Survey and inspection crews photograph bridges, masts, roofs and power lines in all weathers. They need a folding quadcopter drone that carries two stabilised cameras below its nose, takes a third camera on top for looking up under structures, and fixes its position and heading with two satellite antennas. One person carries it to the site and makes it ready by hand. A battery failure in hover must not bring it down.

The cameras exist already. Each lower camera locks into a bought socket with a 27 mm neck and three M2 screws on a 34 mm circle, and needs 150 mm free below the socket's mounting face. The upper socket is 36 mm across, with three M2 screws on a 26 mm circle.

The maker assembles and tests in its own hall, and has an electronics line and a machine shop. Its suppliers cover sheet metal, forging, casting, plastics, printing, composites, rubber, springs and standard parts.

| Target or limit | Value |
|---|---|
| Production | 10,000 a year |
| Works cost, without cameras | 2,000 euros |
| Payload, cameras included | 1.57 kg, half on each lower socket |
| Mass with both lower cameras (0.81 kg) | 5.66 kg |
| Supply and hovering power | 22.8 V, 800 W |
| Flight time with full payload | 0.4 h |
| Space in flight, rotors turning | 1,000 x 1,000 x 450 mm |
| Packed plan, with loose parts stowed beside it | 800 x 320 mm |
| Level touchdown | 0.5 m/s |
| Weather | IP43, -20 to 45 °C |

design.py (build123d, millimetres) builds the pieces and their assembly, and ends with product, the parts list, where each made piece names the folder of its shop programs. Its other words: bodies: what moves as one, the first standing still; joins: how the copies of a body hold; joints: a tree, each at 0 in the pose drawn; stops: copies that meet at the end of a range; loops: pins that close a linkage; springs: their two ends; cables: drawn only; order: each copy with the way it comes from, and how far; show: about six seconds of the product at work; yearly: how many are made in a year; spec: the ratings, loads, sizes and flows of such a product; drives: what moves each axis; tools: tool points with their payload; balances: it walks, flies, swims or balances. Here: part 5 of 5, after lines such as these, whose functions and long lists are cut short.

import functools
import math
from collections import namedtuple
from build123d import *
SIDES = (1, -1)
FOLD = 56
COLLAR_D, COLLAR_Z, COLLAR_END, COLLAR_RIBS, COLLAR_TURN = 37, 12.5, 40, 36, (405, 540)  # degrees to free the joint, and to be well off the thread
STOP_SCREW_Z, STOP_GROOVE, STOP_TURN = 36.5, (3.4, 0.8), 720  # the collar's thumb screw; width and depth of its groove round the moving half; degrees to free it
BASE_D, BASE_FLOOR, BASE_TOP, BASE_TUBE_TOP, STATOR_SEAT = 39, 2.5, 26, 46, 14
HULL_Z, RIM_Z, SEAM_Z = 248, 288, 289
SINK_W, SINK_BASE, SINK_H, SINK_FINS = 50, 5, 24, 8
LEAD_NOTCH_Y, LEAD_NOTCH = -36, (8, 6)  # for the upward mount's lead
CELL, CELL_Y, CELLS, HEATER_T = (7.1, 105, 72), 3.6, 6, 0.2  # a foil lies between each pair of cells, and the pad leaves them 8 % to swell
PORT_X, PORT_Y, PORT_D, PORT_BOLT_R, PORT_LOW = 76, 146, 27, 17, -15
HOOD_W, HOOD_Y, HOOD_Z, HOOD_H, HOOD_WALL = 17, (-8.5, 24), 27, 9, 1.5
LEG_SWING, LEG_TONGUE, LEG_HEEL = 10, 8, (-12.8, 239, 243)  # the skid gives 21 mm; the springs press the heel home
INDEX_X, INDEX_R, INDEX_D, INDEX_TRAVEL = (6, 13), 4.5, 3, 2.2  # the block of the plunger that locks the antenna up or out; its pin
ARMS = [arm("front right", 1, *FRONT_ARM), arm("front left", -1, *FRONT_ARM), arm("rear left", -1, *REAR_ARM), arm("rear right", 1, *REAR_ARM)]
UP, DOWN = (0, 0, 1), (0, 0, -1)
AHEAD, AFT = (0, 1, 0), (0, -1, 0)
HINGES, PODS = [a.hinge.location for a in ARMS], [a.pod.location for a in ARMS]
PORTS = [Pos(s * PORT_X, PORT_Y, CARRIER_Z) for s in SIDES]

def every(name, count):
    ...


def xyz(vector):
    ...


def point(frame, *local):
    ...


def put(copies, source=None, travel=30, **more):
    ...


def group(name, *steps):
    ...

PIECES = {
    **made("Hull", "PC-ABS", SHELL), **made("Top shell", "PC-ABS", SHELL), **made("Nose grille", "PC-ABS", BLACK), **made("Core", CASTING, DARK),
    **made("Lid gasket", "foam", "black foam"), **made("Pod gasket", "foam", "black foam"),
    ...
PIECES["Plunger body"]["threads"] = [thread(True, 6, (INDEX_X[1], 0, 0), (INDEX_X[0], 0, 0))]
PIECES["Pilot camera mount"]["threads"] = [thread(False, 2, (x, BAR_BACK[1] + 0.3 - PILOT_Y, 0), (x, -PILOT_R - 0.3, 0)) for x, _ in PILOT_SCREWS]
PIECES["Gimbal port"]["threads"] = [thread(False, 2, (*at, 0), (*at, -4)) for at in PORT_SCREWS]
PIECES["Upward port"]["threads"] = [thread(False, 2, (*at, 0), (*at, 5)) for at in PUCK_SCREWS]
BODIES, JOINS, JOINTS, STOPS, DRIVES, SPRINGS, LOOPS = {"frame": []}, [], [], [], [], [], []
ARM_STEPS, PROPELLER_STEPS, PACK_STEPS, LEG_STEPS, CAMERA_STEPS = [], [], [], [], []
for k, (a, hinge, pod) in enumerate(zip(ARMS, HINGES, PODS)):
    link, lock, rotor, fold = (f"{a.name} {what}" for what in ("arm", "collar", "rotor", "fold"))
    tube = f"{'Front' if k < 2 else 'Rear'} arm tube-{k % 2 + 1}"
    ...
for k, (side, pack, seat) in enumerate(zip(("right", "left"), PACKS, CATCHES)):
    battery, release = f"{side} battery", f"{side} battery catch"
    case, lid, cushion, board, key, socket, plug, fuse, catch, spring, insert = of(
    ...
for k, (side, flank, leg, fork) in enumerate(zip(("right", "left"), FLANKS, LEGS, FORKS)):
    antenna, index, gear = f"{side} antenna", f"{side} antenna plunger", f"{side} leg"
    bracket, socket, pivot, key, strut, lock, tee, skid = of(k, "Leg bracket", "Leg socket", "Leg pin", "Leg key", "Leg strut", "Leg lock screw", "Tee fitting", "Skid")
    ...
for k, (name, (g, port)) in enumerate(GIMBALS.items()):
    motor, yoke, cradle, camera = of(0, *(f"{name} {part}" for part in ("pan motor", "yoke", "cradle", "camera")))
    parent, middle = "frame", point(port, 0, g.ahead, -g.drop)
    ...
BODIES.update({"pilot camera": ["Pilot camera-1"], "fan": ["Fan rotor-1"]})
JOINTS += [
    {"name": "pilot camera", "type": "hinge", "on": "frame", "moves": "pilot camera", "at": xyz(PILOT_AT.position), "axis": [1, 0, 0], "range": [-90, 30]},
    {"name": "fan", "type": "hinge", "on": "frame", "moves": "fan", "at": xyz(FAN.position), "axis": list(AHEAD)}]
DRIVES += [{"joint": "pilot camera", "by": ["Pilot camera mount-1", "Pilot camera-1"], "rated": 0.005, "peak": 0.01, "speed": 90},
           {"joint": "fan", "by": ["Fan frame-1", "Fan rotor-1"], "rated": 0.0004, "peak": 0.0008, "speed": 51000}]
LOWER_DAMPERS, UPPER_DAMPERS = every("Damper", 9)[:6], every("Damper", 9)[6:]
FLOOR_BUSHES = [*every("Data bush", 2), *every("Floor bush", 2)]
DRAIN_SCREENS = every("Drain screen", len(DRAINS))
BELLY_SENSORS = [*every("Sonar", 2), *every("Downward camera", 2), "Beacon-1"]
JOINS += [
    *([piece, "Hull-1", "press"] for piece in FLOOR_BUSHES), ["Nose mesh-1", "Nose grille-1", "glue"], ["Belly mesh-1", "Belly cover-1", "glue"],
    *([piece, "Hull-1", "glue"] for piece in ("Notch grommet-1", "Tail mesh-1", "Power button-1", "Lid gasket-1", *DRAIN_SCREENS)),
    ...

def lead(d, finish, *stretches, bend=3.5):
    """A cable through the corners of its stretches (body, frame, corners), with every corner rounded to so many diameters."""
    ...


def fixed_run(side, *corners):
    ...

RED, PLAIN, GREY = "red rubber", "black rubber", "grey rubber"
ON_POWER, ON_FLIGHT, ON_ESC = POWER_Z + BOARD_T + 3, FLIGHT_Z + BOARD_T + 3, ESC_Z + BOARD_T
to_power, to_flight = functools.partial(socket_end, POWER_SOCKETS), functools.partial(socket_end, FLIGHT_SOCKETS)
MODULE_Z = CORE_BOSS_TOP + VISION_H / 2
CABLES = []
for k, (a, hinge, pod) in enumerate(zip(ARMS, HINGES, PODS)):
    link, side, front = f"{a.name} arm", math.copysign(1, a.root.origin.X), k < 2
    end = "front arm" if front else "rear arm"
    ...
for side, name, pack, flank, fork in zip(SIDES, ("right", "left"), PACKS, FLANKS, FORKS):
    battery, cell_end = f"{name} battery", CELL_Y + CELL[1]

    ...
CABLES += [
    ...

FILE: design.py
    *(lead(2.6, PLAIN, fixed_run(1, (10 + e, 12.5 + e, 337), (24 + e, -2 + e, 335), (58 + e, -17 + e, 323), (62 + e, -46, 316), *slack, (-72, -64, 304 - e), (-85, -44, 289 - e),
                                 (-79, LEAD_NOTCH_Y + e, RIM_Z - 3), (-62, LEAD_NOTCH_Y + e, RIM_Z - 3), *inside), bend=12)
      for e, slack, inside in ((-1.35, [(34, -58, 312), (-4, -49, 311), (-45, -64, 311.5)], [(-52, -37, RIM_Z + 3), *to_power("upward", ON_POWER, RIM_Z - 3)]),
                               (1.35, [(20, -63, 311), (-40, -67, 309)], [(-55, -20, 280), (-55, 50, 280), (-42, 84, 268), (-34, 84, MODULE_Z + 1), (-SINK_W / 2, 84, MODULE_Z + 1)])))]

ROTORS, PLUNGERS = [f"{a.name} rotor" for a in ARMS], ["right antenna plunger", "left antenna plunger"]
product = {
    "name": "Weather-sealed folding quadcopter",
    "yearly": 10000,
    "pieces": PIECES,
    "bodies": BODIES,
    "joins": JOINS,
    "joints": JOINTS,
    "stops": STOPS,
    "loops": LOOPS,
    "drives": DRIVES,
    "springs": SPRINGS,
    "tools": [{"on": f"Gimbal port-{k + 1}", "at": point(port, 0, 0, PORT_LOW), "payload_kg": 0.785} for k, port in enumerate(PORTS)],
    "balances": True,
    "cables": CABLES,
    "order": [
        put("Hull-1"), put(["Tail mesh-1", *DRAIN_SCREENS], UP, 50), put("Power button-1", AFT), put("Core-1", UP, 50),
        put([*FLOOR_BUSHES, "Notch grommet-1"], UP, 50), *(put(bush, (-s, 0, 0), 15) for bush, s in zip(every("Flank bush", 2), SIDES)),
        group("bay", put("Battery bay-1"), put(every("Bay plug", 2), AFT), put(every("Catch insert", 2), AFT)),
        put("@bay", DOWN), put(every("Bay screw", 6), DOWN),
        put("Vision module-1", UP, 50), group("cooler", put("Heat sink-1"), put(["Fan frame-1", "Fan rotor-1"], AHEAD), put(every("Fan screw", 2), AHEAD)), put("@cooler", UP),
        put(every("Heat sink screw", 4), UP),
        put("Radio module-1", UP, 50), put(every("Radio screw", 2), UP, 50), put("Power board-1", UP, 50), put(every("Board post", 4), UP), put("Flight board-1", UP),
        put(every("Board screw", 4), UP), put("Inertial unit-1", UP),
        put(every("Lid post", 4), UP), group("grille", put("Nose grille-1"), put("Nose mesh-1", AFT)), put("@grille", AHEAD), put(every("Grille screw", 2), AHEAD),
        *ARM_STEPS,
        put("Belly deck-1", DOWN), put(every("Belly deck screw", 4), DOWN), group("belly", put("Belly cover-1"), put([*BELLY_SENSORS, "Belly mesh-1"], UP)), put("@belly", DOWN),
        put(every("Belly screw", 6), DOWN),
        put("Nose brace-1", DOWN, 50), put(every("Brace screw", 2), DOWN), put("Gimbal frame-1", DOWN), put(every("Frame screw", 2), DOWN), put(every("Brace foot screw", 2), UP),
        put(["Right nose strut-1", "Left nose strut-1"], AHEAD, 90), put(every("Strut screw", 4), AHEAD),
        group("sensor bar", put("Sensor bar-1"), put("Nose bush-1", AFT), put(every("Stereo camera", 2), AHEAD), put(["Pilot camera mount-1", "Pilot camera-1"], AHEAD),
              put(every("Pilot camera screw", 2), AFT)),
        put("@sensor bar", AHEAD, 40), put(every("Sensor bar screw", 2), UP), put(every("Ear screw", 2), UP),
        group("carrier", put("Gimbal carrier-1"), put(every("Gimbal port", 2), DOWN, 40), put(every("Port screw", 6), UP), put(LOWER_DAMPERS, UP)), put("@carrier", DOWN, 40),
        put(every("Port hood", 2), path=[[0, 0, HOOD_H], [0, 100, 0]]),
        group("lid", put("Top shell-1"), put("Infrared window-1", UP), put("Tail lens-1", AFT), put(["Satellite receiver-1", "Infrared ranger-1"], DOWN)), put("Lid gasket-1", UP),
        put("@lid", UP),
        group("upward mount", put("Upward spider-1"), put("Upward port-1", UP), put(every("Upward port screw", 3), DOWN), put(UPPER_DAMPERS, DOWN), put("Upward frame-1", DOWN)),
        put("@upward mount", UP), put(every("Lid screw", 4), UP),
        *LEG_STEPS, *PACK_STEPS, group("catches", put("Catch housing-1"), put(every("Battery catch", 2), AHEAD), put(every("Catch spring", 2), AHEAD)),
        put("@catches", AFT), put(every("Catch screw", 2), AFT), *CAMERA_STEPS, *PROPELLER_STEPS],
    "show": [
        {"move": dict.fromkeys(PLUNGERS, INDEX_TRAVEL), "seconds": 0.2},
        {"move": {"right antenna": 90, "left antenna": 90}, "seconds": 0.8},
        {"move": dict.fromkeys(PLUNGERS, 0), "seconds": 0.2},
        {"move": {**dict.fromkeys(ROTORS, 1080), "fan": 1080, "zoom pan": 60, "zoom tilt": -50, "wide pan": -60, "wide tilt": -90, "pilot camera": -70}, "seconds": 2,
         "steady": True},
        {"move": {**dict.fromkeys(ROTORS, 2250), "fan": 2160, "zoom pan": 0, "zoom roll": 15, "zoom tilt": 0, "wide pan": 0, "wide roll": -15, "wide tilt": 0, "pilot camera": 0},
         "seconds": 2, "steady": True},
        *({"move": {"right leg": swing, "left leg": swing}, "seconds": 0.3} for swing in (LEG_SWING, 0)),
        {"move": {f"{a.name} collar screw": STOP_TURN for a in ARMS}, "seconds": 0.3},
        {"move": {f"{a.name} collar": COLLAR_TURN[0] for a in ARMS}, "seconds": 0.8},
        {"move": {f"{a.name} fold": FOLD - 10 * (k > 1) for k, a in enumerate(ARMS)}, "seconds": 1.5}],
    "spec": {"size": [None, None, 380.5], "grams": 5660, "volts": 22.8, "watts": 800, "ip": 43, "run_hours": 0.4, "hot": dict.fromkeys(every("Heater foil", CELLS), 35),
             "loads": [{"on": "Motor base-4", "newtons": 35, "way": xyz(ARMS[3].pod.z_dir), "at": point(PODS[3], 0, 0, BASE_TUBE_TOP)}]},  # a rotor's full thrust
}
